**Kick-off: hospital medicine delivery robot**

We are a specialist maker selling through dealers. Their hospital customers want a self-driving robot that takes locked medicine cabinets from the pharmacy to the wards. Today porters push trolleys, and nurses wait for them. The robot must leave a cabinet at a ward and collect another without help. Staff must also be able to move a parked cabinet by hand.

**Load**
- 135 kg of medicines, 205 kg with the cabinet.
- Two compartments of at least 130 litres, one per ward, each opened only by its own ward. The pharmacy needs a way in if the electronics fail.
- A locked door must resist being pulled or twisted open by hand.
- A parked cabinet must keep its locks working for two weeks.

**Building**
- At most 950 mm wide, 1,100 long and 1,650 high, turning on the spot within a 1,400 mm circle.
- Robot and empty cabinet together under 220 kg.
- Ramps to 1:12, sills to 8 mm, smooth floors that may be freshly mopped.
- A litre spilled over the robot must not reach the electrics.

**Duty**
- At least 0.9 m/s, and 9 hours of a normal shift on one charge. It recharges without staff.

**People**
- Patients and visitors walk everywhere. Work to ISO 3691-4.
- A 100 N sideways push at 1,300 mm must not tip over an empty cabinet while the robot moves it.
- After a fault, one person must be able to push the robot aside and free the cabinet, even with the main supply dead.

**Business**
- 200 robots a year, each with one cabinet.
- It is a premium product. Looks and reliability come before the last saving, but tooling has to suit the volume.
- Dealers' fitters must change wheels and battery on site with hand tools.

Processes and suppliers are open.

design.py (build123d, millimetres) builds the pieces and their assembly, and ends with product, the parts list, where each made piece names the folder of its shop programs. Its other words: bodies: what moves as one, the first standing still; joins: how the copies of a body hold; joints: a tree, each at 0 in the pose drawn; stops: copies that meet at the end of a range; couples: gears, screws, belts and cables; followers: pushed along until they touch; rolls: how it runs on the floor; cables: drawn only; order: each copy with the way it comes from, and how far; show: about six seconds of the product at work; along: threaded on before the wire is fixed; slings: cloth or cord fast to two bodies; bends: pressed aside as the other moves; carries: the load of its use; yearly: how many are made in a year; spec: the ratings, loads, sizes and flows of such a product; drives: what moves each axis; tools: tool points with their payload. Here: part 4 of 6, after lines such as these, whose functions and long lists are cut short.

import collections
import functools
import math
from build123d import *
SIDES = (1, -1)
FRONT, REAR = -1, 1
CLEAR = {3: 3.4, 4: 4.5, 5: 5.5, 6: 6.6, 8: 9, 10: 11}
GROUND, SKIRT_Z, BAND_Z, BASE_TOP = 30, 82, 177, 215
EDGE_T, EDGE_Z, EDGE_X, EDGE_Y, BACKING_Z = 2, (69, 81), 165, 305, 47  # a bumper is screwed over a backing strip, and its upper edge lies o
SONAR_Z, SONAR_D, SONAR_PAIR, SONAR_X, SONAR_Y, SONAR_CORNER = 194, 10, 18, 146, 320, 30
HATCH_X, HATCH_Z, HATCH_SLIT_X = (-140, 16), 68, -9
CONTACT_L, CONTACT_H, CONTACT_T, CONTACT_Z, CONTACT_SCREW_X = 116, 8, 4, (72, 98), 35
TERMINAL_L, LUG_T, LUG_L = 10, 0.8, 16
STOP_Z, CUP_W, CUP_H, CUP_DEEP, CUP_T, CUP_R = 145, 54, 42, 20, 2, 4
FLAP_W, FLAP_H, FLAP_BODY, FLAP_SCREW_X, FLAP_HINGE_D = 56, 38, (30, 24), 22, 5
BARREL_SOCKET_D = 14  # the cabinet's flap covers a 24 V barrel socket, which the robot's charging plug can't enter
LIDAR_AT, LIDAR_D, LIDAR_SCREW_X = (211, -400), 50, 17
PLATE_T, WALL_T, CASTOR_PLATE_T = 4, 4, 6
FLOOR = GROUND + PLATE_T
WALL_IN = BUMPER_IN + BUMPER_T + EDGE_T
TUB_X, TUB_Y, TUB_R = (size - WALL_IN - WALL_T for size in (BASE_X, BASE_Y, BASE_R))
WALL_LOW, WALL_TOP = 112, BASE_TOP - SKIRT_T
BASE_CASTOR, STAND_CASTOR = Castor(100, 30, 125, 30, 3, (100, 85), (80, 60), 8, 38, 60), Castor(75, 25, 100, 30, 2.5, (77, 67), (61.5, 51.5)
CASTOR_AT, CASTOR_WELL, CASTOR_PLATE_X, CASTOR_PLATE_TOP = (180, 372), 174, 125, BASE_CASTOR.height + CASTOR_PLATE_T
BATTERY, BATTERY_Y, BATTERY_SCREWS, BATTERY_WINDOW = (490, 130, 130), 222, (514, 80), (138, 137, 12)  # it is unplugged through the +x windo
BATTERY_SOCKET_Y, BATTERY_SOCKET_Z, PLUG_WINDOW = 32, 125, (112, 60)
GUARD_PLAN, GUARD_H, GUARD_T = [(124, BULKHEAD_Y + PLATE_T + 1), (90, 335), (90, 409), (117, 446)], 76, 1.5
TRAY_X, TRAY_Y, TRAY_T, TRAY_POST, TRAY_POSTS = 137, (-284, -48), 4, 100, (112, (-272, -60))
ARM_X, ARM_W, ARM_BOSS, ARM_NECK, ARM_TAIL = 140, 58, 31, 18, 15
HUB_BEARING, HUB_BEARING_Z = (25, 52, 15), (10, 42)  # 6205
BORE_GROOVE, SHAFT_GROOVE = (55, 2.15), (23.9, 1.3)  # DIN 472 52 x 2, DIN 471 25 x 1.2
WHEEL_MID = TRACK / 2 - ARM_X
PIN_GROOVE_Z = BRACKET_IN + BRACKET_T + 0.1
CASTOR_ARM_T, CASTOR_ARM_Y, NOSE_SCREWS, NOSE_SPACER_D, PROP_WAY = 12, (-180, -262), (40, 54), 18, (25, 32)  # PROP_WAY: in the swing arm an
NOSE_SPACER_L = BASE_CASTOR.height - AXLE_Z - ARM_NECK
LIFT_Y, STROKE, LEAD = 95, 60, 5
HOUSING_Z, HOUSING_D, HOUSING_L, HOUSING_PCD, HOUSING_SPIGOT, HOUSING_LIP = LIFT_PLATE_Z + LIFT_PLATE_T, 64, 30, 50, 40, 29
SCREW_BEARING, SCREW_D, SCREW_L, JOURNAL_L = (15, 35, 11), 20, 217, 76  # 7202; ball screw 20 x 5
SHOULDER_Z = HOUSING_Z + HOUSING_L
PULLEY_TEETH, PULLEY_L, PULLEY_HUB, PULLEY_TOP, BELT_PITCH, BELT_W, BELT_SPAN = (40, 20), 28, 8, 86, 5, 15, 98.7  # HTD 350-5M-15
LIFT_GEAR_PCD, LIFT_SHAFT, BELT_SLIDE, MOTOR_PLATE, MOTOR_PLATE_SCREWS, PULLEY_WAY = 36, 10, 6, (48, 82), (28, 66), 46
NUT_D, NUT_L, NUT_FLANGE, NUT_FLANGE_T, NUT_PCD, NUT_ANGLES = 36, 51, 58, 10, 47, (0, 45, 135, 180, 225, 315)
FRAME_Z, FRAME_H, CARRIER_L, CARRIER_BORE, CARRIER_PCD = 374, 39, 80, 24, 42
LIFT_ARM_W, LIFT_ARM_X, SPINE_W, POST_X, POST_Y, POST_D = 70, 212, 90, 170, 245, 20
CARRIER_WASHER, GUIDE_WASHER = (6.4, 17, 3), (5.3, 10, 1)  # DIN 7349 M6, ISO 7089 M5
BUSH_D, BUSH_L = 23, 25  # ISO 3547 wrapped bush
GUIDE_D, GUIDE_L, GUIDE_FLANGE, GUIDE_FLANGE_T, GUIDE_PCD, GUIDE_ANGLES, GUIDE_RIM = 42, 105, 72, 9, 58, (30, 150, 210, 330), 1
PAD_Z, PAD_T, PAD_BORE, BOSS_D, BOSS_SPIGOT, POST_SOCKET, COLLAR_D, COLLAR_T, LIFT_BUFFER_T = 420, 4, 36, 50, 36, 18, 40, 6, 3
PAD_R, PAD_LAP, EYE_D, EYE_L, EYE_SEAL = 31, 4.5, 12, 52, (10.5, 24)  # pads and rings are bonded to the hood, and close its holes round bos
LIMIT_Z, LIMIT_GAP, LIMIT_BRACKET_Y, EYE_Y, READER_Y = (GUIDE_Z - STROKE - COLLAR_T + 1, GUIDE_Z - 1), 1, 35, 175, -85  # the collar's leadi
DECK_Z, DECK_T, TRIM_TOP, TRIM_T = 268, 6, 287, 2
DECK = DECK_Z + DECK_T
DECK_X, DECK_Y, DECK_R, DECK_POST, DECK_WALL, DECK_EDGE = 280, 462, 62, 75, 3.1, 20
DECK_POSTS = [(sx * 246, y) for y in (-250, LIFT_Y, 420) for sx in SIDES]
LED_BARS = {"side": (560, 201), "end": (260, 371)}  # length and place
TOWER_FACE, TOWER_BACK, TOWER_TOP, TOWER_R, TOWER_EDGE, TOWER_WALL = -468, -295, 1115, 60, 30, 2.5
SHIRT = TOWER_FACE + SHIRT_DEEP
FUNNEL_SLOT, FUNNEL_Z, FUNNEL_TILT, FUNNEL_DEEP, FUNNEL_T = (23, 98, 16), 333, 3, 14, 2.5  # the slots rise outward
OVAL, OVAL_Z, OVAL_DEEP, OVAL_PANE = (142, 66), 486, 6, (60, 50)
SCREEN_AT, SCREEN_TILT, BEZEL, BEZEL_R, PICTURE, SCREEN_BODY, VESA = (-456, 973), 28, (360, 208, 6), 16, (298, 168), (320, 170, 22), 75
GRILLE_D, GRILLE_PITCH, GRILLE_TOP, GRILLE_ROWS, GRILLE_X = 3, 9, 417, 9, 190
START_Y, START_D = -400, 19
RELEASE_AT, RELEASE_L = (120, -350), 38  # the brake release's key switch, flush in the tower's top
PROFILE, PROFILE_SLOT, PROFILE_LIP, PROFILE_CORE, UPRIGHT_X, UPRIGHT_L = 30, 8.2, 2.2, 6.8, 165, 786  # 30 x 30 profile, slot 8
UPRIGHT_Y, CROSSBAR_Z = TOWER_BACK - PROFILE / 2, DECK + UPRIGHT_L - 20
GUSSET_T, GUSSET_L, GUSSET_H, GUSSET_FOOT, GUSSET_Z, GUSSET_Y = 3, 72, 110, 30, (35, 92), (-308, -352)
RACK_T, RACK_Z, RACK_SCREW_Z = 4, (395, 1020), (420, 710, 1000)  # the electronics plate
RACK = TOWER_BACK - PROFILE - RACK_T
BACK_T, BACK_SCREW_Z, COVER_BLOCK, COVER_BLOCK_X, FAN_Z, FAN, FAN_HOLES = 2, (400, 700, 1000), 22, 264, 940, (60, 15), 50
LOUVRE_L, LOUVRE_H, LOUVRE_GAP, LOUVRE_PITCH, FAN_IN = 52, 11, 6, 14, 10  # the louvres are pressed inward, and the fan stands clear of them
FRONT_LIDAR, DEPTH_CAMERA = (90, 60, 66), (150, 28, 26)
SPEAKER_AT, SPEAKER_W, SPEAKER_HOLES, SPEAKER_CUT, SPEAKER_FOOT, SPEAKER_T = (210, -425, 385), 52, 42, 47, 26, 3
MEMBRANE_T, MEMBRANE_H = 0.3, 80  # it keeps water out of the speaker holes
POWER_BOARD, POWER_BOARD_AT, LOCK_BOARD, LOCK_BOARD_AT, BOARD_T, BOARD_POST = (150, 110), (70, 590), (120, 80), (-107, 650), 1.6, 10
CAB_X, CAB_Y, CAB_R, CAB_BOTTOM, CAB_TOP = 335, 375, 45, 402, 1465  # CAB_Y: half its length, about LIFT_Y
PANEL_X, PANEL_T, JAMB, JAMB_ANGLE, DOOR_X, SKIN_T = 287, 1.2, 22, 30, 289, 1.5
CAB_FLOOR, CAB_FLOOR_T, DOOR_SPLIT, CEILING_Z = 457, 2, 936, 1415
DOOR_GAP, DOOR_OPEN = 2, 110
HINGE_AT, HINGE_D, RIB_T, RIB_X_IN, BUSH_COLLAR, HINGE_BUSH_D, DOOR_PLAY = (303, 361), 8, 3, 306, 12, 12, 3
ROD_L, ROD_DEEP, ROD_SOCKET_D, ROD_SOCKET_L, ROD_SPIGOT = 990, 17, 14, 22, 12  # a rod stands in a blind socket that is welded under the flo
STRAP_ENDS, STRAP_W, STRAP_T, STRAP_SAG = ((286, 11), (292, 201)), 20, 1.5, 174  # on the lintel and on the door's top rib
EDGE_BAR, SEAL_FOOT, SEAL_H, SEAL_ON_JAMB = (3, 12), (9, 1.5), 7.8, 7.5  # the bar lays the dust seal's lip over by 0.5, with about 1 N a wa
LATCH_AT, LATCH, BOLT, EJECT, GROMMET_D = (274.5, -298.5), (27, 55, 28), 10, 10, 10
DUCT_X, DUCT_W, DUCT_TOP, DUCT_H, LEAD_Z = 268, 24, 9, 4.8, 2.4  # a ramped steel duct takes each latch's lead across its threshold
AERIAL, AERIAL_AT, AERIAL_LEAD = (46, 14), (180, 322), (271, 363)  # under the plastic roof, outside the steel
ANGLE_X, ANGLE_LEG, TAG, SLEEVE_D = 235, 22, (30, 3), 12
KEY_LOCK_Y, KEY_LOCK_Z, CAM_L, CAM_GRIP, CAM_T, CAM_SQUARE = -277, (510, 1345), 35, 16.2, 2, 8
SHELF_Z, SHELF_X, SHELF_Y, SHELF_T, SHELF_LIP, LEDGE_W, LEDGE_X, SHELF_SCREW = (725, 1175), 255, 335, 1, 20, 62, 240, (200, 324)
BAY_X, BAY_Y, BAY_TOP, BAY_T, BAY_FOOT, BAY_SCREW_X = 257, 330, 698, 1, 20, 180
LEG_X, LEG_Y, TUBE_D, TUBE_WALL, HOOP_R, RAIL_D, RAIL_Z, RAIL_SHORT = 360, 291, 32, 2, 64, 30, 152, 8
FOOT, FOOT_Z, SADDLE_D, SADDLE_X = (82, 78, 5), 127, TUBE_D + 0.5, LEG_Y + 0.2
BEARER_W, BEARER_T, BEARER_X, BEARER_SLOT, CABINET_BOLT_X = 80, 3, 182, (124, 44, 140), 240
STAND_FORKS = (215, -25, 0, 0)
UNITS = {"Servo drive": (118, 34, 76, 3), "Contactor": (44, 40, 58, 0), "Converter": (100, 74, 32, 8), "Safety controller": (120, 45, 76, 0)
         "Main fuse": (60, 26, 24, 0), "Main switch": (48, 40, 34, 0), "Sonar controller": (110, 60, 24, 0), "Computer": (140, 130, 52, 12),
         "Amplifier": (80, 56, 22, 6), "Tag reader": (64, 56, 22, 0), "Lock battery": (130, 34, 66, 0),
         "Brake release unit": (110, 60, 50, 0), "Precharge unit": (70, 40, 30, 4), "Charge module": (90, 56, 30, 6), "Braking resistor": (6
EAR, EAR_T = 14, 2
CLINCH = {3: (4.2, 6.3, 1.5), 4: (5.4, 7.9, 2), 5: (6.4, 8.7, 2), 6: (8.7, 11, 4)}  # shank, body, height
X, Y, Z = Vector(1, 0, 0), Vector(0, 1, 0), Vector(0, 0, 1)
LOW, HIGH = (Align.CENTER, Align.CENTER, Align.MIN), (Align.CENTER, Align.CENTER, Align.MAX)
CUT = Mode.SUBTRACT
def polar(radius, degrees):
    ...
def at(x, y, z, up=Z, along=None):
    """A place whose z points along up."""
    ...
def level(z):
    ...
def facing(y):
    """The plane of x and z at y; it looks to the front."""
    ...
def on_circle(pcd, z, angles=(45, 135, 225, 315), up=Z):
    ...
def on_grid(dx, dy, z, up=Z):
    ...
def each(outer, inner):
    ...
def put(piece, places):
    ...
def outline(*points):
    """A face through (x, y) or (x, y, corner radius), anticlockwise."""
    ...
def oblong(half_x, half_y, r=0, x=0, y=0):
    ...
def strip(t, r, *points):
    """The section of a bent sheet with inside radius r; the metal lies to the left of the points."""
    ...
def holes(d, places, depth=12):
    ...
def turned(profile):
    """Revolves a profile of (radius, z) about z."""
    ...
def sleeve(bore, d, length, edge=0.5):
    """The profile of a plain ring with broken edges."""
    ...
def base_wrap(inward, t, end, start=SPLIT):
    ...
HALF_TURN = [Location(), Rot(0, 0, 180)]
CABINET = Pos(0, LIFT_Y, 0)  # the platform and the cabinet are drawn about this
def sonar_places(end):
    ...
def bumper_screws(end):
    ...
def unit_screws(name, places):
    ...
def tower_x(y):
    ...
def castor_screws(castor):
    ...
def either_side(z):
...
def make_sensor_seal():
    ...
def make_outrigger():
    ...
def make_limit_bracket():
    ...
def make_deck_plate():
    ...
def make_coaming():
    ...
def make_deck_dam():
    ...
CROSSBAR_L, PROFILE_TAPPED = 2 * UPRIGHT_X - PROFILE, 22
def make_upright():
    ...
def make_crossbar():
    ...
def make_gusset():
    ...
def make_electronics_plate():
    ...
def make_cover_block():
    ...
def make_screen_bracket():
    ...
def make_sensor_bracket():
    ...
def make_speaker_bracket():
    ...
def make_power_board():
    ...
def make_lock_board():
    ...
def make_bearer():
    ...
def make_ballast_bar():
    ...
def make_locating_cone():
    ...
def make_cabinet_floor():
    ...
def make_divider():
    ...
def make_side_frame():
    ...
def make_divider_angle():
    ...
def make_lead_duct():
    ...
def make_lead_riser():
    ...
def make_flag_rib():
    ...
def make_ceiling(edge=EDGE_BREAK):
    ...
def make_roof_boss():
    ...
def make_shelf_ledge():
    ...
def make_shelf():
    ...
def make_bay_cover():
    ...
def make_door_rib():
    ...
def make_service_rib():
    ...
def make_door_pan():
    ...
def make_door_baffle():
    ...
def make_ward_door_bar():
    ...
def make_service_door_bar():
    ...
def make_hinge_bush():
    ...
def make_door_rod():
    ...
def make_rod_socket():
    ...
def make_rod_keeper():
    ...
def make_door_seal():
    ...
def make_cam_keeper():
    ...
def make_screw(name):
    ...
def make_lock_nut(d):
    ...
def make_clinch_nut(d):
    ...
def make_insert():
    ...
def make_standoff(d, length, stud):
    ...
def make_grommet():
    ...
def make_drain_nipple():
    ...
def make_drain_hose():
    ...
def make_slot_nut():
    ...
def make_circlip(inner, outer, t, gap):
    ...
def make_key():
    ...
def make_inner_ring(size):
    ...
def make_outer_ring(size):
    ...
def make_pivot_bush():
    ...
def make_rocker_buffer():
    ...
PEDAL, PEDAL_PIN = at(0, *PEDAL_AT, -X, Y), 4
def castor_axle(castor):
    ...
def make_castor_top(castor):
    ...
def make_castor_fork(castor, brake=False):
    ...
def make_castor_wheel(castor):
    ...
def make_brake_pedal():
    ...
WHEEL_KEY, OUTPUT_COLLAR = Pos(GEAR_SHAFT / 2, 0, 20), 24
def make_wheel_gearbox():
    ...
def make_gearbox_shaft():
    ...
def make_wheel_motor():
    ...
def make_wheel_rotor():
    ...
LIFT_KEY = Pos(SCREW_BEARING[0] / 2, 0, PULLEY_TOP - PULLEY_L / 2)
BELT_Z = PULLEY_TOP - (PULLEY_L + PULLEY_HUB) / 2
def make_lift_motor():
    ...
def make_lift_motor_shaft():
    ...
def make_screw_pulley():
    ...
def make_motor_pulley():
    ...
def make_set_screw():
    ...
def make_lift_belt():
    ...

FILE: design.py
def make_ball_screw():
    r, end = SCREW_BEARING[0] / 2, SHOULDER_Z - JOURNAL_L
    with BuildPart() as part:
        turned([(0, end), (r - 0.5, end), (r, end + 0.5), (r, SHOULDER_Z), (SCREW_D / 2, SHOULDER_Z), (SCREW_D / 2, SHOULDER_Z + SCREW_L - 1), (SCREW_D / 2 - 1, SHOULDER_Z + SCREW_L), (0, SHOULDER_Z + SCREW_L)])
        add(LIFT_KEY * make_key(), mode=CUT)
    return part.part


def make_ball_nut():
    with BuildPart() as part:
        Cylinder(NUT_FLANGE / 2, NUT_FLANGE_T, align=HIGH)
        Box(NUT_FLANGE, 44, NUT_FLANGE_T, align=HIGH, mode=Mode.INTERSECT)
        Cylinder(NUT_D / 2 - 0.01, NUT_L - NUT_FLANGE_T, align=LOW)
        Hole(SCREW_D / 2 + 0.2)
        holes(CLEAR[6], on_circle(NUT_PCD, 0, NUT_ANGLES))
    return part.part


SHAFT_NUT = (24, 8.6)  # GUK M15 x 1


def make_shaft_nut():
    with BuildPart() as part:
        add(tube(SCREW_BEARING[0], *SHAFT_NUT))
        with PolarLocations(SHAFT_NUT[0] / 2, 4):
            Box(3.6, 4, SHAFT_NUT[1], align=LOW, mode=CUT)
    return part.part


def make_guide_bush():
    with BuildPart() as part:
        turned(sleeve(POST_D + 0.06, BUSH_D, BUSH_L, 0.4))
    return part.part


def make_barrel_sensor(d, length):
    with BuildPart() as part:
        Cylinder(d / 2, length, align=LOW)
        chamfer(part.edges().filter_by(GeomType.CIRCLE), 0.5)
    return part.part


# ---- electrical units


def make_battery():
    with BuildPart() as part:
        extrude(outline(*oblong(BATTERY[0] / 2, BATTERY[1] / 2, 5)), BATTERY[2])
        extrude(outline(*oblong(BATTERY_SCREWS[0] / 2 + 10, BATTERY_SCREWS[1] / 2 + 12, 5)), 3)
        holes(CLEAR[6], on_grid(*BATTERY_SCREWS, 0), 3)
        with Locations(*[at(BATTERY[0] / 2, s * BATTERY_SOCKET_Y, BATTERY_SOCKET_Z - FLOOR, X) for s in SIDES]):  # power and data sockets
            Box(40, 30, 8, align=HIGH, mode=CUT)
    return part.part

@functools.cache
def make_unit(name):
    length, width, height, fins = UNITS[name]
    with BuildPart() as part:
        extrude(outline(*oblong(length / 2, width / 2, 3)), height)
        extrude(outline(*oblong(length / 2 + EAR, min(width / 2 - 3, 12), 3)), EAR_T)
        holes(CLEAR[4], unit_screws(name, [Location()]))
        if fins:
            with Locations((-length / 4 - 2, 0, height)), GridLocations(0, (width - 6) / fins, 1, fins):
                Box(length / 2 + 4, (width - 6) / fins / 2, height / 2.5, mode=CUT)
        with Locations((length / 4 + 1, 0, height)), GridLocations(0, width / 2.2, 1, 2):  # keyed sockets
            Box(length / 3, width / 4, 8, mode=CUT)
        if name == "Main switch":
            with Locations((0, -width / 2, HATCH_Z - 14 - FLOOR)):  # its rocker, behind the hatch
                Box(22, 8, 12)
        if name == "Radio switch":
            with Locations(*[at(s * 42, width / 2, height / 2, Y) for s in SIDES]):  # aerials
                Cylinder(4.5, 110, align=LOW)
    return part.part


def make_sonar():
    with BuildPart() as part:
        turned([(0, -16), (SONAR_D / 2, -16), (SONAR_D / 2, 0), (SONAR_D / 2 + 1, 0), (SONAR_D / 2 + 0.6, 0.8), (SONAR_D / 2 - 1.5, 0.8), (SONAR_D / 2 - 1.5, 0.3), (0, 0.3)])
    return part.part


def make_lidar_base():
    with BuildPart() as part:
        Cylinder(LIDAR_D / 2, 20, align=HIGH)
        fillet(part.edges().group_by(Axis.Z)[0], 3)
        holes(3, [Pos(sx * LIDAR_SCREW_X, 0) for sx in SIDES], 8)
    return part.part


def make_lidar_dome():
    with BuildPart() as part:
        turned([(0, -45), (20.5, -45, 3), (21.5, -20), (0, -20)])
    return part.part


def make_led_bar(kind):
    with BuildPart() as part:
        Box(LED_BARS[kind][0], 8, 4, align=HIGH)
    return part.part


def make_flap_socket(barrel=False):
    with BuildPart() as part:
        extrude(outline(*oblong(FLAP_W / 2, FLAP_H / 2, 3)), 2)
        extrude(outline(*oblong(FLAP_SCREW_X - 5, FLAP_H / 2 - 3, 3)), 4.5)
        extrude(level(4.5) * outline(*oblong(FLAP_SCREW_X - 9, FLAP_H / 2 - 9, 2, y=2)), -0.6, mode=CUT)  # the lid's sunk field
        with Locations(at(0, FLAP_HINGE_D / 2 + 1 - FLAP_H / 2, FLAP_HINGE_D / 2 + 0.5, X)):  # its hinge along the top, with a gap for the spring
            Cylinder(FLAP_HINGE_D / 2, FLAP_W - 6)
        with Locations((10 - FLAP_W / 2, -FLAP_H / 2, 2)):
            Box(8, 2 * FLAP_HINGE_D + 4, FLAP_HINGE_D, align=LOW, mode=CUT)
        if barrel:
            Cylinder(BARREL_SOCKET_D / 2, 22, align=HIGH)
        else:
            Box(*FLAP_BODY, 22, align=HIGH)
        holes(CLEAR[3], FLAP_SCREWS, 3)
    return part.part


def make_cable_lug():
    with BuildPart() as part:
        Cylinder(4, LUG_T, align=LOW)
        Box(LUG_L, 4, LUG_T, align=(Align.MIN, Align.CENTER, Align.MIN))
        with Locations(at(LUG_L, 0, 2.8, X)):
            Cylinder(2.6, LUG_L - 7, align=HIGH)
        Hole(2.15)
    return part.part


def make_front_edge_switch():
    with BuildPart() as part:
        extrude(level(EDGE_Z[0]) * base_wrap(WALL_IN - EDGE_T, EDGE_T, FRONT, EDGE_Y), EDGE_Z[1] - EDGE_Z[0])
    return part.part


def make_rear_edge_switch():
    x, y = TUB_X + WALL_T + EDGE_T, TUB_Y + WALL_T + EDGE_T
    with BuildPart() as part:
        extrude(strip(EDGE_T, TUB_R + WALL_T, (x, EDGE_Y), (x, y), (EDGE_X, y)), (EDGE_Z[1] - EDGE_Z[0]) / 2, both=True)
    return part.part


def make_release_barrel():
    with BuildPart() as part:
        turned([(0, -RELEASE_L), (START_D / 2, -RELEASE_L), (START_D / 2, 0), (11.5, 0), (10.5, 1.5), (6.1, 1.5), (6.1, -14), (7.1, -14), (7.1, -17.2), (0, -17.2)])
    return part.part


def make_release_plug():
    with BuildPart() as part:
        turned([(0, -17.1), (7, -17.1), (7, -14.1), (6, -14.1), (6, 1.5), (0, 1.5)])
        Box(2, 8, 20, mode=CUT)
    return part.part


def make_aerial():
    with BuildPart() as part:
        Cylinder(AERIAL[0] / 2, AERIAL[1], align=LOW)
        fillet(part.edges().group_by(Axis.Z)[-1], 5)
    return part.part


def make_stop_body():
    with BuildPart() as part:
        turned([(0, -42), (9.5, -42), (9.5, -13), (11, -13), (11, 0), (14.75, 0), (14.75, 8, 1), (9.2, 8), (9.2, 1.8), (0, 1.8)])
    return part.part


def make_stop_head():
    with BuildPart() as part:
        turned([(0, 6.8), (9, 6.8), (9, 15), (17, 15, 1.5), (17, 29, 7), (0, 29)])
    return part.part


def make_panel_nut(d, flats, t):
    with BuildPart() as part:
        with BuildSketch():
            RegularPolygon(flats / 2, 6, major_radius=False)
        extrude(amount=-t)
        Hole(d / 2)
    return part.part


def make_start_button():
    with BuildPart() as part:
        turned([(0, -22), (START_D / 2, -22), (START_D / 2, 0), (12.5, 0), (11.5, 6, 2), (0, 7)])
    return part.part


def make_screen():
    with BuildPart() as part:
        extrude(outline(*oblong(BEZEL[0] / 2, BEZEL[1] / 2, BEZEL_R)), BEZEL[2])
        fillet(part.edges().group_by(Axis.Z)[-1], 1.5)
        extrude(outline(*oblong(SCREEN_BODY[0] / 2, SCREEN_BODY[1] / 2, 6)), -SCREEN_BODY[2])
        with Locations((0, 0, BEZEL[2])):
            Box(PICTURE[0] + 2.4, PICTURE[1] + 2.4, 4, mode=CUT)
        holes(4, on_grid(VESA, VESA, -SCREEN_BODY[2]), 8)
    return part.part


def make_screen_glass():
    with BuildPart() as part:
        with Locations((0, 0, BEZEL[2] - 2)):
            Box(*PICTURE, 1.5, align=LOW)
    return part.part


def front_sensor(size, face):
    """A sensor that stands on a bracket's shelf at z = 0 and looks forward from y = face."""
    with BuildPart() as part:
        extrude(facing(face) * outline(*oblong(size[0] / 2, size[2] / 2, 5, y=size[2] / 2)), -size[1])
        holes(4, SENSOR_SCREWS, RACK_T + 7)
    return part.part


LIDAR_FACE = SHIRT + OVAL_DEEP + 2.5


def make_front_lidar():
    return front_sensor(FRONT_LIDAR, LIDAR_FACE)


def make_lidar_pane():
    with BuildPart() as part:
        extrude(facing(LIDAR_FACE) * outline(*oblong(OVAL_PANE[0] / 2 - 0.3, OVAL_PANE[1] / 2 - 0.3, 3, y=FRONT_LIDAR[2] / 2)), 3.5)
    return part.part


def make_depth_camera():
    face = SHIRT + TOWER_WALL + 3
    with BuildPart() as part:
        add(front_sensor(DEPTH_CAMERA, face))
        holes(14, [at(x, face, DEPTH_CAMERA[2] / 2, -Y) for x in (-60, 0, 60)], 1.5)
    return part.part


def make_slot_camera():
    length, height = FUNNEL_SLOT[1] - FUNNEL_SLOT[0], FUNNEL_SLOT[2]
    with BuildPart() as part:
        extrude(outline(*oblong(length / 2 + 6, height / 2 + 4, 3)), -18)
        extrude(outline(*oblong(length / 2 - 0.3, height / 2 - 0.3, height / 2 - 0.8)), FUNNEL_T + 0.5)
    return part.part


def make_speaker():
    with BuildPart() as part:
        extrude(outline(*oblong(SPEAKER_W / 2, SPEAKER_W / 2, 4)), 1)
        turned([(0, -24), (16, -24), (16, -13), (13, -13), (SPEAKER_CUT / 2 - 0.5, -2), (SPEAKER_CUT / 2 - 0.5, 0), (0, 0)])
        with Locations((0, 0, 1)):
            Cone(6, SPEAKER_CUT / 2 - 3, 8, align=HIGH, mode=CUT)
        holes(CLEAR[3], on_grid(SPEAKER_HOLES, SPEAKER_HOLES, 0), 2)
    return part.part


def make_speaker_membrane():
    front, back = TOWER_FACE + TOWER_WALL, TOWER_FACE + TOWER_R
    plan = [(GRILLE_X - 8, front), (tower_x(front) - TOWER_WALL, front), (tower_x(back) - TOWER_WALL, back)]
    with BuildPart() as part:  # it lies against the shell's inside and runs round its corner
        extrude(strip(MEMBRANE_T, TOWER_R - TOWER_WALL - MEMBRANE_T, *plan), MEMBRANE_H / 2, both=True)
    return part.part


def make_fan_frame():
    with BuildPart() as part:
        extrude(outline(*oblong(FAN[0] / 2, FAN[0] / 2, 4)), FAN[1])
        Hole(FAN[0] / 2 - 1.5)
        Box(FAN[0], 4, 2, align=LOW)
        Cylinder(14, 2, align=LOW)
        Cylinder(1.5, FAN[1] - 3, align=LOW)
        holes(3.4, on_grid(FAN_HOLES, FAN_HOLES, 0), FAN[1])
    return part.part


def make_fan_rotor():
    with BuildPart() as part:
        with Locations((0, 0, FAN[1] / 2 + 1)):
            Cylinder(14, FAN[1] - 2.4)
            with PolarLocations(20, 7):
                Box(14, 12, 1, rotation=(35, 0, 0))
        holes(3.2, [Pos(0, 0)], FAN[1] - 2.8)
    return part.part


BOLT_Z = BUSH_COLLAR + RIB_T / 2
EJECTOR, EJECTOR_D = at(LATCH[0] / 2, LATCH[1] - 8, BOLT_Z, X), 6


def make_latch():
    with BuildPart() as part:
        Box(*LATCH, align=(Align.CENTER, Align.MIN, Align.MIN))
        Box(LATCH[0] / 2 + 11, LATCH[1], 1.5, align=(Align.MAX, Align.MIN, Align.MIN))
        holes(CLEAR[3], LATCH_SCREWS)
        with Locations((0, 0, BOLT_Z)):
            Box(BOLT + 0.2, 2 * 4 * BOLT, BOLT + 0.2, mode=CUT)
        holes(EJECTOR_D + 0.2, [EJECTOR], LATCH[0] - 4)
    return part.part


def make_latch_bolt():
    half = BOLT / 2
    with BuildPart() as part:  # bevelled, so that the door pushes it back as it shuts
        extrude(level(BOLT_Z) * outline((-half, -BOLT), (1 - half, -BOLT), (half, -1), (half, 3 * BOLT), (-half, 3 * BOLT)), half, both=True)
    return part.part


def make_latch_ejector():
    tip = RIB_X_IN - LATCH_AT[0] - LATCH[0] / 2
    with BuildPart() as part:  # sprung: the doors have no handles, and it pushes a released one ajar
        turned([(0, 7 - LATCH[0]), (EJECTOR_D / 2, 7 - LATCH[0]), (EJECTOR_D / 2, tip, 1), (0, tip)])
    return part.part


def make_check_strap():
    span, tab, keyhole = math.dist(*STRAP_ENDS), 22, 8
    with BuildPart() as part:
        loop = [(span + 12, -STRAP_DROP), (span - tab, -STRAP_DROP), (span / 2 + 25, -STRAP_SAG), (span / 2 - 25, -STRAP_SAG), (tab, 0), (-12, 0)]
        extrude(Plane.XZ * strip(STRAP_T, 6, *loop), STRAP_W / 2, both=True)
        for x, z, inward in ((0, 0, 1), (span, -STRAP_DROP, -1)):  # keyhole eyelets: the pull draws each screw into the narrow end
            with BuildSketch(level(z)):
                with Locations((x + inward * keyhole / 2, 0)):
                    SlotCenterToCenter(keyhole, CLEAR[5])
                with Locations((x + inward * keyhole, 0)):
                    Circle(5)
            extrude(amount=-STRAP_T, mode=CUT)
    return part.part


def make_cabinet_tag():
    with BuildPart() as part:
        Cylinder(TAG[0] / 2, TAG[1], align=HIGH)
    return part.part


CAM_SCREW = [at(0, 0, -CAM_GRIP - CAM_T, -Z)]


def make_lock_barrel():
    with BuildPart() as part:
        Cylinder(9.5, 16, align=HIGH)
        Box(20, 16, 16, align=HIGH, mode=Mode.INTERSECT)
        Cone(11.5, 10, 2.5, align=LOW)
        Hole(6.6)
    return part.part


def make_lock_plug():
    with BuildPart() as part:
        with Locations((0, 0, 2.5)):
            Cylinder(6.5, CAM_GRIP + 2.5, align=HIGH)
            Box(2, 8, 12, mode=CUT)
        Box(CAM_SQUARE, CAM_SQUARE, CAM_GRIP + CAM_T - 0.2, align=HIGH)
        holes(5, CAM_SCREW, 10)
    return part.part


def make_lock_cam():
    flat, ramp = 7, polar(7.5, 30)
    with BuildPart() as part:  # its bent edges ride up the keeper and draw the door onto its seal
        edges = [(flat + ramp[0], -CAM_GRIP - ramp[1]), (flat, -CAM_GRIP), (-flat, -CAM_GRIP), (-flat - ramp[0], -CAM_GRIP - ramp[1])]
        extrude(Plane.YZ.offset(-8) * strip(CAM_T, 2, *edges), CAM_L + 8)
        Box(CAM_SQUARE + 0.1, CAM_SQUARE + 0.1, CAM_GRIP + CAM_T, align=HIGH, mode=CUT)
    return part.part

# ================================================================ assembly

HERE = [Location()]
STAND_SWIVELS = [foot * Rot(0, 0, turn) for foot, turn in zip(FEET, STAND_FORKS)]
RIB_PLACES = [CABINET * Pos(0, 0, z) * Rot(0, 90 - 90 * sx, 0) for sx, z, _ in RIBS]
DOOR_FEET = [CAB_FLOOR + DOOR_GAP, DOOR_SPLIT + DOOR_GAP, CAB_FLOOR + DOOR_GAP]
BUSH_PLACES = [CABINET * at(sx * HINGE_AT[0], HINGE_AT[1], z - up * RIB_T / 2, Z * up) for sx, z, up in RIBS]
SHELVES = [CABINET * Pos(0, 0, z) for z in SHELF_Z]
HUB_BEARINGS = each(AXLES, [Pos(0, 0, z) for z in HUB_BEARING_Z])
SCREW_BEARINGS = [Pos(0, LIFT_Y, SHOULDER_Z - k * SCREW_BEARING[2]) for k in (2, 1)]
NUT_PLACE = Pos(0, LIFT_Y, FRAME_Z - CARRIER_L)
POST_HEADS = each([CABINET * Pos(0, 0, FRAME_Z)], POSTS)
MOTOR_PULLEY = at(BELT_SPAN, LIFT_Y, PULLEY_TOP, -Z)
LIMIT_SWITCHES = [LIMIT_BRACKET * at(0, COLLAR_D / 2 + LIMIT_GAP - LIMIT_BRACKET_Y, z, Y) for z in LIMIT_Z]
SIDE_LIGHTS, END_LIGHTS = each(HALF_TURN, [at(LED_BARS["side"][1], 0, DECK_Z, Z, Y)]), each(HALF_TURN, [Pos(0, LED_BARS["end"][1], DECK_Z)])
POWER_BOARD_PLACE = at(POWER_BOARD_AT[0], RACK - BOARD_POST, POWER_BOARD_AT[1], -Y)
LOCK_BOARD_PLACE = at(LOCK_BOARD_AT[0], LIFT_Y + BAY_Y + BOARD_POST, LOCK_BOARD_AT[1], Y, -X)
SEALS = [CABINET * Pos(0, 0, (CAB_FLOOR + CEILING_Z) / 2) * Rot(0, turn, 0) * Pos(PANEL_X, -CAB_Y) * Rot(0, 0, JAMB_ANGLE - 90) * Pos(-SEAL_ON_JAMB, 0) for turn in (0, 180)]
EDGE_BARS = [CABINET * Pos(sx * (DOOR_X + EDGE_BAR[0] / 2), SKIN_T + 0.05 + EDGE_BAR[1] / 2 - CAB_Y, foot) for (sx, _, _), foot in zip(DOORS, DOOR_FEET)]
STRAPS = [CABINET * at(*a.position, Z, b.position + Z * STRAP_DROP - a.position) for a, b in zip(LINTEL_EYES, RIB_EYES)]


def in_cabinet(places):
    return each([CABINET], places)


def sunk(places, depth):
    return each(places, [Pos(0, 0, -depth)])


def under(places, depth):
    return each(places, [at(0, 0, -depth, -Z)])


if __name__ == "__main__":
    assembly = Compound(children=[
        *put(make_floor_plate(), HERE),  # Floor plate
        *put(make_front_wall(), HERE),  # Front wall
        *put(make_rear_wall(), HERE),  # Rear wall
        *put(make_bulkhead(), HERE),  # Bulkhead
        *put(make_front_bulkhead(), HALF_TURN[1:]),  # Front bulkhead
        *put(make_battery_wall(), HERE),  # Battery wall
        *put(make_keel(), HERE),  # Keel
        *put(make_lift_rib(), HERE),  # Lift rib
        *put(make_pivot_rib(), PIVOT_RIBS),  # Pivot rib
        *put(make_castor_plate(), either_side(CASTOR_PLATE_TOP - CASTOR_PLATE_T / 2)),  # Castor plate
        *put(make_hood_tab(), HOOD_POSTS[:2]),  # Hood tab
        *put(make_castor_guard(), each(HALF_TURN, either_side(FLOOR + GUARD_H / 2))),  # Castor guard
        *put(make_castor_top(BASE_CASTOR), BASE_CASTORS),  # Base castor top
        *put(make_castor_fork(BASE_CASTOR), BASE_CASTORS),  # Base castor fork
        *put(make_castor_wheel(BASE_CASTOR), each(BASE_CASTORS, [castor_axle(BASE_CASTOR)])),  # Base castor wheel
        *put(make_screw("Castor screw"), each(BASE_CASTORS[2:], castor_screws(BASE_CASTOR))),  # Castor screw
        *put(make_clinch_nut(6), under(BATTERY_BOLTS, 3 + PLATE_T) + under(each(HALF_TURN, DECK_SCREWS), DECK_T + PLATE_T)),  # Chassis nut

        *put(make_pivot_bracket(), BRACKETS),  # Pivot bracket
        *put(make_screw("Bracket screw"), each(BRACKETS, BRACKET_BOLTS)),  # Bracket screw
        *put(make_pivot_pin(), PIVOTS),  # Pivot pin
        *put(make_circlip(9, 18.5, 1.1, 7.6), each(PIVOTS, [at(0, 0, s * PIN_GROOVE_Z, Z * s, X * s) for s in SIDES])),  # Pin clip
        *put(make_pivot_bush(), each(PIVOTS, [at(0, 0, s * ARM_W / 2, Z * s) for s in SIDES])),  # Pivot bush
        *put(make_swing_arm(), AXLES),  # Swing arm
        *put(make_outer_ring(HUB_BEARING), HUB_BEARINGS),  # Hub bearing outer
        *put(make_inner_ring(HUB_BEARING), HUB_BEARINGS),  # Hub bearing inner
        *put(make_circlip(46, BORE_GROOVE[0], 2, 8), each(AXLES, [Pos(0, 0, z) for z in (HUB_BEARING_Z[0] - 2, ARM_GROOVES[1])])),  # Bore circlip
        *put(make_bearing_spacer(), each(AXLES, [Pos(0, 0, ARM_GROOVES[1])])),  # Bearing spacer
        *put(make_wheel_hub(), AXLES),  # Wheel hub
        *put(make_circlip(SHAFT_GROOVE[0], 30, 1.2, 4.2), each(AXLES, [Pos(0, 0, HUB_BEARING_Z[0] - 1.2)])),  # Shaft circlip
        *put(make_wheel_gearbox(), AXLES),  # Wheel gearbox
        *put(make_gearbox_shaft(), AXLES),  # Gearbox shaft
        *put(make_wheel_motor(), AXLES),  # Wheel motor
        *put(make_wheel_rotor(), AXLES),  # Wheel rotor
        *put(make_key(), [*each(AXLES, [WHEEL_KEY]), CABINET * LIFT_KEY]),  # Key
        *put(make_screw("Gearbox screw"), each(AXLES, GEAR_SCREWS)),  # Gearbox screw
        *put(make_wheel_rim(), each(AXLES, [Pos(0, 0, WHEEL_MID)])),  # Wheel rim
        *put(make_tyre(), each(AXLES, [Pos(0, 0, WHEEL_MID)])),  # Tyre
        *put(make_screw("Wheel screw"), each(AXLES, WHEEL_SCREWS)),  # Wheel screw
        *put(make_nose_spacer(), NOSE_SPACERS),  # Nose spacer
        *put(make_castor_arm(), either_side(BASE_CASTOR.height + CASTOR_ARM_T / 2)),  # Castor arm
        *put(make_screw("Nose screw"), sunk(NOSE_SPACERS, -NOSE_SPACER_L - CASTOR_ARM_T)),  # Nose screw
        *put(make_screw("Castor arm screw"), each(BASE_CASTORS[:2], castor_screws(BASE_CASTOR))),  # Castor arm screw
        *put(make_rocker_buffer(), BUFFERS),  # Rocker buffer
        *put(make_screw("Buffer screw"), under(BUFFERS, PLATE_T)),  # Buffer screw
        *put(make_wheel_arch(), ARCHES),  # Wheel arch
        *put(make_screw("Arch screw"), each(ARCHES, ARCH_SCREWS)),  # Arch screw

        *put(make_lift_spacer(), sunk(in_cabinet(LIFT_SPACERS), -FLOOR)),  # Lift spacer
        *put(make_screw("Spacer screw"), under(in_cabinet(LIFT_SPACERS), -GROUND)),  # Spacer screw
        *put(make_lift_plate(), [CABINET]),  # Lift plate
        *put(make_screw("Lift plate screw"), sunk(in_cabinet(LIFT_SPACERS), -HOUSING_Z)),  # Lift plate screw
        *put(make_bearing_housing(), sunk([CABINET], -HOUSING_Z)),  # Bearing housing
        *put(make_outer_ring(SCREW_BEARING), SCREW_BEARINGS),  # Screw bearing outer
        *put(make_inner_ring(SCREW_BEARING), SCREW_BEARINGS),  # Screw bearing inner
        *put(make_bearing_cap(), sunk([CABINET], -SHOULDER_Z)),  # Bearing cap
        *put(make_screw("Housing screw"), in_cabinet(on_circle(HOUSING_PCD, SHOULDER_Z + PLATE_T))),  # Housing screw
        *put(make_ball_screw(), [CABINET]),  # Ball screw
        *put(make_ball_nut(), [NUT_PLACE]),  # Ball nut
        *put(make_nut_carrier(), [NUT_PLACE]),  # Nut carrier
        *put(make_screw("Nut screw"), each([NUT_PLACE], on_circle(NUT_PCD, -NUT_FLANGE_T, NUT_ANGLES, -Z))),  # Nut screw
        *put(make_pulley_sleeve(), sunk([CABINET], -PULLEY_TOP)),  # Pulley sleeve
        *put(make_screw_pulley(), under([CABINET], -PULLEY_TOP)),  # Screw pulley
        *put(make_shaft_nut(), under([CABINET], PULLEY_L - PULLEY_TOP)),  # Shaft nut
        *put(make_motor_plate(), [LIFT_MOTOR]),  # Motor plate
        *put(make_screw("Motor plate screw"), each([LIFT_MOTOR], MOTOR_PLATE_BOLTS)),  # Motor plate screw
        *put(make_lift_motor(), [LIFT_MOTOR]),  # Lift motor
        *put(make_lift_motor_shaft(), [LIFT_MOTOR]),  # Lift motor shaft
        *put(make_screw("Lift motor screw"), each([LIFT_MOTOR], on_circle(LIFT_GEAR_PCD, -PLATE_T, up=-Z))),  # Lift motor screw
        *put(make_motor_pulley(), [MOTOR_PULLEY]),  # Motor pulley
        *put(make_set_screw(), [MOTOR_PULLEY * at(LIFT_SHAFT / 2 + 5.5, 0, PULLEY_HUB / 2, X)]),  # Set screw
        *put(make_lift_belt(), sunk([CABINET], -BELT_Z)),  # Lift belt

        *put(make_battery(), [Pos(0, BATTERY_Y, FLOOR)]),  # Battery
        *put(make_screw("Battery screw"), BATTERY_BOLTS),  # Battery screw
        *put(make_unit("Main fuse"), ON_FLOOR["Main fuse"]),  # Main fuse
        *put(make_unit("Main switch"), ON_FLOOR["Main switch"]),  # Main switch
        *put(make_unit("Brake release unit"), ON_FLOOR["Brake release unit"]),  # Brake release unit
        *put(make_unit("Precharge unit"), ON_FLOOR["Precharge unit"]),  # Precharge unit
        *put(make_unit("Charge module"), ON_FLOOR["Charge module"]),  # Charge module
        *put(make_unit("Braking resistor"), ON_FLOOR["Braking resistor"]),  # Braking resistor
        *put(make_screw("Floor unit screw"), screws_of(ON_FLOOR)),  # Floor unit screw
        *put(make_standoff(4, TRAY_POST, 6), TRAY_FEET),  # Tray post
        *put(make_drive_tray(), HERE),  # Drive tray
        *put(make_screw("Tray screw"), sunk(TRAY_FEET, -TRAY_POST - TRAY_T)),  # Tray screw
        *put(make_unit("Servo drive"), ON_TRAY["Servo drive"]),  # Servo drive
        *put(make_unit("Contactor"), ON_TRAY["Contactor"]),  # Contactor
        *put(make_unit("Converter"), ON_TRAY["Converter"]),  # Converter
        *put(make_unit("Safety controller"), ON_TRAY["Safety controller"]),  # Safety controller
        *put(make_unit("Inertial sensor"), ON_TRAY["Inertial sensor"]),  # Inertial sensor
        *put(make_screw("Tray unit screw"), screws_of(ON_TRAY)),  # Tray unit screw

        *put(make_front_backing(), HERE),  # Front backing
        *put(make_rear_backing(), HERE),  # Rear backing
        *put(make_front_edge_switch(), HERE),  # Front edge switch
        *put(make_rear_edge_switch(), either_side(sum(EDGE_Z) / 2)),  # Rear edge switch
        *put(make_front_bumper(), HERE),  # Front bumper
        *put(make_rear_bumper(), HERE),  # Rear bumper
        *put(make_switch_hatch(), HERE),  # Switch hatch
        *put(make_screw("Bumper screw"), bumper_screws(FRONT) + bumper_screws(REAR)),  # Bumper screw
        *put(make_charging_block(), HERE),  # Charging block
        *put(make_charging_contact(), CONTACTS),  # Charging contact
        *put(make_screw("Contact screw"), CONTACT_SCREWS),  # Contact screw
        *put(make_standoff(4, TERMINAL_L, CONTACT_T), TERMINALS),  # Terminal post
        *put(make_cable_lug(), LUGS),  # Cable lug
        *put(make_screw("Terminal screw"), sunk(LUGS, -LUG_T)),  # Terminal screw
        *put(make_screw("Charger screw"), CHARGER_SCREWS),  # Charger screw
        *put(make_flap_socket(), FLAPS[:1]),  # Charging socket
        *put(make_screw("Flap screw"), each(FLAPS[:1], FLAP_SCREWS)),  # Flap screw
        *put(make_front_skirt(), HERE),  # Front skirt
        *put(make_rear_skirt(), HERE),  # Rear skirt
        *put(make_front_band(), HERE),  # Front band
        *put(make_rear_band(), HERE),  # Rear band
        *put(make_base_top(), HALF_TURN),  # Base top
        *put(make_diffuser(), HALF_TURN),  # Diffuser
        *put(make_sonar(), sonar_places(FRONT) + sonar_places(REAR)),  # Sonar

        *put(make_unit("Sonar controller"), ON_HOODS["Sonar controller"]),  # Sonar controller
        *put(make_stop_cup(), [STOP_PANEL]),  # Stop cup
        *put(make_stop_body(), STOP_PANELS),  # Stop button body
        *put(make_stop_head(), STOP_PANELS),  # Stop button head
        *put(make_panel_nut(22, 27, 6), sunk(STOP_PANELS, CUP_T)),  # Stop button nut
        *put(make_standoff(4, WALL_TOP - CASTOR_PLATE_TOP, 6), HOOD_POSTS),  # Hood post
        *put(make_screw("Hood screw"), each(HALF_TURN, HOOD_SCREWS)),  # Hood screw

        *put(make_deck_plate(), HERE),  # Deck plate
        *put(make_front_trim(), HERE),  # Front trim
        *put(make_rear_trim(), HERE),  # Rear trim
        *put(make_coaming(), in_cabinet(HALF_TURN)),  # Coaming
        *put(make_deck_dam(), HERE),  # Deck dam
        *put(make_drain_nipple(), sunk(DRAINS, -DECK_Z)),  # Drain nipple
        *put(make_drain_hose(), DRAINS),  # Drain hose
        *put(make_screw("Deck screw"), each(HALF_TURN, DECK_SCREWS)),  # Deck screw
        *put(make_deck_prop(), PROP_FEET),  # Deck prop
        *put(make_screw("Prop screw"), under(PROP_FEET, PLATE_T) + sunk(PROP_FEET, FLOOR - DECK)),  # Prop screw
        *put(make_lidar_base(), LIDARS),  # Lidar base
        *put(make_lidar_dome(), LIDARS),  # Lidar dome
        *put(make_screw("Lidar screw"), each(LIDARS, LIDAR_SCREWS)),  # Lidar screw
        *put(make_led_bar("side"), SIDE_LIGHTS),  # Side light
        *put(make_led_bar("end"), END_LIGHTS),  # End light
        *put(make_guide_housing(), GUIDES),  # Guide housing
        *put(make_guide_bush(), each(GUIDES, [Pos(0, 0, z) for z in (GUIDE_RIM, GUIDE_L - GUIDE_RIM - BUSH_L)])),  # Guide bush
        *put(tube(*GUIDE_WASHER), each(GUIDES, GUIDE_SCREWS)),  # Guide washer
        *put(make_screw("Guide screw"), sunk(each(GUIDES, GUIDE_SCREWS), -GUIDE_WASHER[2])),  # Guide screw
        *put(make_lift_buffer(), sunk(GUIDES, -GUIDE_L)),  # Lift buffer
        *put(make_limit_bracket(), [LIMIT_BRACKET]),  # Limit bracket
        *put(make_screw("Limit screw"), each([LIMIT_BRACKET], LIMIT_SCREWS)),  # Limit screw
        *put(make_barrel_sensor(8, 40), LIMIT_SWITCHES),  # Limit switch
        *put(make_panel_nut(8, 13, 3), [LIMIT_BRACKET * at(0, WALL_T, z, -Y) for z in LIMIT_Z]),  # Limit switch nut
        *put(make_standoff(4, DECK_POST, 6), [Pos(x, y, DECK) for x, y in DECK_POSTS]),  # Deck post
        *put(make_deck_cover(), HERE),  # Deck cover
        *put(make_screw("Deck cover screw"), DECK_COVER_SCREWS),  # Deck cover screw

        *put(make_guide_post(), GUIDES),  # Guide post
        *put(make_stop_collar(), sunk(GUIDES, COLLAR_T)),  # Stop collar
        *put(make_screw("Collar screw"), under(GUIDES, COLLAR_T)),  # Collar screw
        *put(make_lift_spine(), [CABINET]),  # Lift spine
        *put(make_lift_arm(), [Pos(0, LIFT_Y + s * POST_Y, FRAME_Z) for s in SIDES]),  # Lift arm
        *put(tube(*CARRIER_WASHER), in_cabinet(on_circle(CARRIER_PCD, FRAME_Z + PLATE_T))),  # Carrier washer
        *put(make_screw("Carrier screw"), in_cabinet(on_circle(CARRIER_PCD, FRAME_Z + PLATE_T + CARRIER_WASHER[2]))),  # Carrier screw
        *put(make_unit("Tag reader"), in_cabinet(ON_SPINE["Tag reader"])),  # Tag reader
        *put(make_screw("Reader screw"), in_cabinet(screws_of(ON_SPINE))),  # Reader screw
        *put(make_barrel_sensor(EYE_D, EYE_L), sunk(in_cabinet(EYES), 5)),  # Cabinet sensor
        *put(make_panel_nut(EYE_D, 17, 4), under(in_cabinet(EYES), -PLATE_T)),  # Cabinet sensor nut
        *put(make_pad_boss(), POST_HEADS),  # Pad boss
        *put(make_screw("Post screw"), sunk(POST_HEADS, -BOSS_SEAT)),  # Post screw
        *put(make_outrigger(), in_cabinet(OUTRIGGERS)),  # Outrigger
        *put(make_standoff(4, FRAME_H - PLATE_T, 6), in_cabinet(FRAME_POSTS)),  # Frame post
        *put(make_lift_hood(), [CABINET]),  # Lift hood
        *put(make_deck_pad(), in_cabinet(PADS)),  # Deck pad
        *put(make_sensor_seal(), in_cabinet(EYE_SEALS)),  # Sensor seal
        *put(make_screw("Lift hood screw"), in_cabinet(LIFT_HOOD_SCREWS)),  # Lift hood screw

        *put(make_upright(), UPRIGHTS),  # Upright
        *put(make_screw("Upright screw"), under(UPRIGHTS, DECK_T)),  # Upright screw
        *put(make_crossbar(), [at(-CROSSBAR_L / 2, UPRIGHT_Y, CROSSBAR_Z, X)]),  # Crossbar
        *put(make_screw("Crossbar screw"), [at(sx * (UPRIGHT_X + PROFILE / 2), UPRIGHT_Y, CROSSBAR_Z, X * sx) for sx in SIDES]),  # Crossbar screw
        *put(make_gusset(), GUSSETS),  # Gusset
        *put(make_screw("Gusset screw"), each(GUSSETS, GUSSET_WEB)),  # Gusset screw
        *put(make_screw("Sole screw"), each(GUSSETS, GUSSET_SOLE)),  # Sole screw
        *put(make_slot_nut(), sunk(sunk(each(GUSSETS, GUSSET_WEB), GUSSET_T) + sunk(RACK_SCREWS, RACK_T) + sunk(BACK_SCREWS, BACK_T), PROFILE_LIP)),  # Slot nut
        *put(make_electronics_plate(), HERE),  # Electronics plate
        *put(make_screw("Rack screw"), RACK_SCREWS),  # Rack screw
        *put(make_unit("Computer"), ON_RACK["Computer"]),  # Computer
        *put(make_unit("Radio switch"), ON_RACK["Radio switch"]),  # Radio switch
        *put(make_unit("Amplifier"), ON_RACK["Amplifier"]),  # Amplifier
        *put(make_screw("Rack unit screw"), screws_of(ON_RACK)),  # Rack unit screw
        *put(make_standoff(3, BOARD_POST, 6), POWER_POSTS),  # Board post
        *put(make_power_board(), [POWER_BOARD_PLACE]),  # Power board
        *put(make_screw("Board screw"), sunk(POWER_POSTS + in_cabinet(LOCK_POSTS), -BOARD_POST - BOARD_T)),  # Board screw
        *put(make_sensor_bracket(), SENSOR_BRACKETS),  # Sensor bracket
        *put(make_screw("Sensor leg screw"), each(SENSOR_BRACKETS, SENSOR_LEG_SCREWS)),  # Sensor leg screw
        *put(make_front_lidar(), SENSOR_BRACKETS[:1]),  # Front lidar
        *put(make_lidar_pane(), SENSOR_BRACKETS[:1]),  # Front lidar pane
        *put(make_depth_camera(), SENSOR_BRACKETS[1:]),  # Depth camera
        *put(make_screw("Sensor screw"), each(SENSOR_BRACKETS, SENSOR_SCREWS)),  # Sensor screw
        *put(make_speaker_bracket(), SPEAKERS),  # Speaker bracket
        *put(make_speaker(), each(SPEAKERS, [SPEAKER_FACE])),  # Speaker
        *put(make_screw("Speaker screw"), each(SPEAKERS, SPEAKER_SCREWS)),  # Speaker screw
        *put(make_screw("Speaker foot screw"), each(SPEAKERS, SPEAKER_FEET)),  # Speaker foot screw
        *put(make_tower_back(), HERE),  # Tower back
        *put(make_screw("Back screw"), BACK_SCREWS),  # Back screw
        *put(make_fan_collar(), sunk([FAN_PLACE], FAN_IN)),  # Fan collar
        *put(make_fan_frame(), [FAN_PLACE]),  # Fan frame
        *put(make_fan_rotor(), [FAN_PLACE]),  # Fan rotor
        *put(make_screw("Fan screw"), FAN_SCREWS),  # Fan screw
        *put(make_tower_shell(), HERE),  # Tower shell
        *put(make_speaker_membrane(), either_side(SPEAKER_AT[2])),  # Speaker membrane
        *put(make_cover_block(), COVER_BLOCKS),  # Cover block
        *put(make_insert(), COVER_BLOCKS),  # Block insert
        *put(make_screw("Shell screw"), sunk(COVER_BLOCKS, -BACK_T)),  # Shell screw
        *put(make_screen_surround(), HERE),  # Screen surround
        *put(make_screen(), [SCREEN]),  # Touch screen
        *put(make_screen_glass(), [SCREEN]),  # Screen glass
        *put(make_screen_bracket(), [SCREEN]),  # Screen bracket
        *put(make_screw("Screen screw"), each([SCREEN], on_grid(VESA, VESA, -SCREEN_BODY[2] - 2, -Z))),  # Screen screw
        *put(make_bow_tie_window(), HERE),  # Bow-tie window
        *put(make_oval_surround(), HERE),  # Oval surround
        *put(make_lower_panel(), HERE),  # Lower panel
        *put(make_chevron_trim(), HERE),  # Chevron trim
        *put(make_right_funnel(), HERE),  # Right funnel
        *put(make_left_funnel(), HERE),  # Left funnel
        *put(make_slot_camera(), SLOT_CAMERAS),  # Slot camera
        *put(make_start_button(), [START]),  # Start button
        *put(make_panel_nut(START_D, 22, 3), sunk([START], TOWER_WALL)),  # Start button nut
        *put(make_release_barrel(), [RELEASE_KEY]),  # Release switch
        *put(make_release_plug(), [RELEASE_KEY]),  # Release switch plug
        *put(make_panel_nut(START_D, 22, 3), sunk([RELEASE_KEY], TOWER_WALL)),  # Release switch nut
        *put(make_tower_stop_cup(), [TOWER_STOP]),  # Tower stop cup

        *put(make_hoop(), [Pos(0, LIFT_Y + s * LEG_Y, 0) for s in (FRONT, REAR)]),  # Hoop
        *put(make_hoop_sleeve(), sunk(in_cabinet(CABINET_BOLTS), CAB_FLOOR_T + TUBE_D)),  # Hoop sleeve
        *put(make_side_rail(), [at(sx * LEG_X, LIFT_Y, RAIL_Z, Z, Y) for sx in SIDES]),  # Side rail
        *put(make_bearer(), in_cabinet(each(HALF_TURN, [Pos(BEARER_X, 0, PAD_Z)]))),  # Bearer
        *put(make_ballast_bar(), in_cabinet(each(HALF_TURN, [Pos(BEARER_X, 0, PAD_Z + BEARER_T)]))),  # Ballast bar
        *put(make_foot_plate(), FEET),  # Foot plate
        *put(make_castor_top(STAND_CASTOR), FEET[:2]),  # Brake castor top
        *put(make_castor_fork(STAND_CASTOR, brake=True), STAND_SWIVELS[:2]),  # Brake castor fork
        *put(make_castor_wheel(STAND_CASTOR), each(STAND_SWIVELS[:2], [castor_axle(STAND_CASTOR)])),  # Brake castor wheel
        *put(make_brake_pedal(), each(STAND_SWIVELS[:2], [PEDAL])),  # Brake castor pedal
        *put(make_castor_top(STAND_CASTOR), FEET[2:]),  # Stand castor top
        *put(make_castor_fork(STAND_CASTOR), STAND_SWIVELS[2:]),  # Stand castor fork
        *put(make_castor_wheel(STAND_CASTOR), each(STAND_SWIVELS[2:], [castor_axle(STAND_CASTOR)])),  # Stand castor wheel
        *put(make_screw("Foot bolt"), each(FEET, on_grid(*STAND_CASTOR.holes, FOOT[2]))),  # Foot bolt
        *put(make_lock_nut(6), each(FEET, castor_screws(STAND_CASTOR))),  # Foot nut
        *put(make_locating_cone(), CONES),  # Locating cone
        *put(make_screw("Cone screw"), sunk(CONES, -BEARER_T)),  # Cone screw
        *put(make_cabinet_floor(), [CABINET]),  # Cabinet floor
        *put(make_screw("Cabinet bolt"), in_cabinet(CABINET_BOLTS)),  # Cabinet bolt
        *put(make_lock_nut(8), under(in_cabinet(CABINET_BOLTS), CAB_FLOOR_T + TUBE_D)),  # Cabinet nut
        *put(make_front_panel(), [CABINET]),  # Front panel
        *put(make_rear_panel(), [CABINET]),  # Rear panel
        *put(make_sill(), in_cabinet(HALF_TURN)),  # Sill
        *put(make_side_frame(), [CABINET]),  # Side frame
        *put(make_divider(), [CABINET]),  # Divider
        *put(make_divider_angle(), [CABINET]),  # Divider angle
        *put(make_lead_duct(), each(in_cabinet(THRESHOLDS), [Pos(DUCT_X, 0)])),  # Lead duct
        *put(make_lead_riser(), in_cabinet(THRESHOLDS)),  # Lead riser
        *put(make_ceiling(), [CABINET]),  # Ceiling
        *put(make_shelf_ledge(), each(SHELVES, HALF_TURN)),  # Shelf ledge
        *put(make_cam_keeper(), [CABINET * Pos(0, 0, z) for z in KEY_LOCK_Z]),  # Cam keeper
        *put(make_shelf(), SHELVES),  # Shelf
        *put(make_screw("Shelf screw"), each(SHELVES, SHELF_SCREWS)),  # Shelf screw
        *put(make_clinch_nut(4), under(each(SHELVES, SHELF_SCREWS), SHELF_T + 2)),  # Shelf nut
        *put(make_roof_cap(), [CABINET]),  # Roof cap
        *put(make_roof_boss(), in_cabinet(ROOF_BOSSES)),  # Roof boss
        *put(make_screw("Roof screw"), under(in_cabinet(ROOF_BOSSES), PANEL_T)),  # Roof screw
        *put(make_ward_door(), [CABINET * Pos(0, 0, foot) for foot in DOOR_FEET[:2]]),  # Ward door
        *put(make_door_pan(), sunk(RIB_PLACES[:4:2], -RIB_T / 2)),  # Door pan
        *put(make_service_door(), [CABINET]),  # Service door
        *put(make_door_rib(), RIB_PLACES[:4]),  # Door rib
        *put(make_service_rib(), RIB_PLACES[4:]),  # Service rib
        *put(make_door_baffle(), in_cabinet(either_side(DOOR_SPLIT)[1:])),  # Door baffle
        *put(make_ward_door_bar(), EDGE_BARS[:2]),  # Ward door bar
        *put(make_service_door_bar(), EDGE_BARS[2:]),  # Service door bar
        *put(make_hinge_bush(), BUSH_PLACES),  # Hinge bush
        *put(make_door_rod(), sunk(in_cabinet(DOOR_RODS), ROD_DEEP)),  # Door rod
        *put(make_rod_socket(), in_cabinet(DOOR_RODS)),  # Rod socket
        *put(make_rod_keeper(), in_cabinet(ROD_KEEPERS)),  # Rod keeper
        *put(make_screw("Keeper screw"), in_cabinet(KEEPER_SCREWS)),  # Keeper screw
        *put(make_clinch_nut(4), under(in_cabinet(KEEPER_SCREWS), 2 * PANEL_T)),  # Keeper nut
        *put(make_check_strap(), STRAPS),  # Check strap
        *put(make_screw("Strap screw"), under(in_cabinet(LINTEL_EYES + RIB_EYES), STRAP_T)),  # Strap screw
        *put(make_clinch_nut(5), in_cabinet([*sunk(LINTEL_EYES[:1], -SKIN_T), *sunk(LINTEL_EYES[1:], -PANEL_T), *sunk(RIB_EYES, -RIB_T)])),  # Strap nut
        *put(make_door_seal(), SEALS),  # Door seal
        *put(make_latch(), in_cabinet(LATCHES)),  # Latch
        *put(make_latch_bolt(), in_cabinet(LATCHES)),  # Latch bolt
        *put(make_latch_ejector(), each(in_cabinet(LATCHES), [EJECTOR])),  # Latch ejector
        *put(make_screw("Latch screw"), each(in_cabinet(LATCHES), LATCH_SCREWS)),  # Latch screw
        *put(make_clinch_nut(3), in_cabinet([nut for latch, t in zip(LATCHES, (CAB_FLOOR_T, SKIN_T)) for nut in under(each([latch], LATCH_SCREWS), 1.5 + t)])),  # Latch nut
        *put(make_lock_barrel(), KEY_LOCKS),  # Key lock barrel
        *put(make_lock_plug(), KEY_LOCKS),  # Key lock plug
        *put(make_lock_cam(), KEY_LOCKS),  # Key lock cam
        *put(make_screw("Cam screw"), each(KEY_LOCKS, CAM_SCREW)),  # Cam screw
        *put(make_panel_nut(19, 22, 3), sunk(KEY_LOCKS, SKIN_T)),  # Key lock nut
        *put(make_bay_cover(), [CABINET]),  # Bay cover
        *put(make_screw("Bay screw"), in_cabinet(BAY_SCREWS)),  # Bay screw
        *put(make_grommet(), in_cabinet(GROMMETS)),  # Grommet
        *put(tube(3, CLINCH[3][0], BOARD_POST), in_cabinet(LOCK_POSTS)),  # Clinch standoff
        *put(make_lock_board(), [LOCK_BOARD_PLACE]),  # Lock board
        *put(make_unit("Lock battery"), in_cabinet(ON_CABINET_FLOOR["Lock battery"])),  # Lock battery
        *put(make_screw("Lock battery screw"), in_cabinet(screws_of(ON_CABINET_FLOOR))),  # Lock battery screw
        *put(make_clinch_nut(4), in_cabinet(under(BAY_SCREWS, BAY_T + CAB_FLOOR_T) + under(screws_of(ON_CABINET_FLOOR), EAR_T + CAB_FLOOR_T))),  # Floor nut
        *put(make_aerial(), [CABINET * Pos(*AERIAL_AT, CEILING_Z + PANEL_T)]),  # Aerial
        *put(make_cabinet_tag(), [CABINET * Pos(0, READER_Y, CAB_FLOOR - CAB_FLOOR_T)]),  # Cabinet tag
        *put(make_flag_rib(), [CABINET]),  # Flag rib
        *put(make_docking_flag(), [CABINET]),  # Docking flag
        *put(make_screw("Flag screw"), in_cabinet(FLAG_SCREWS)),  # Flag screw
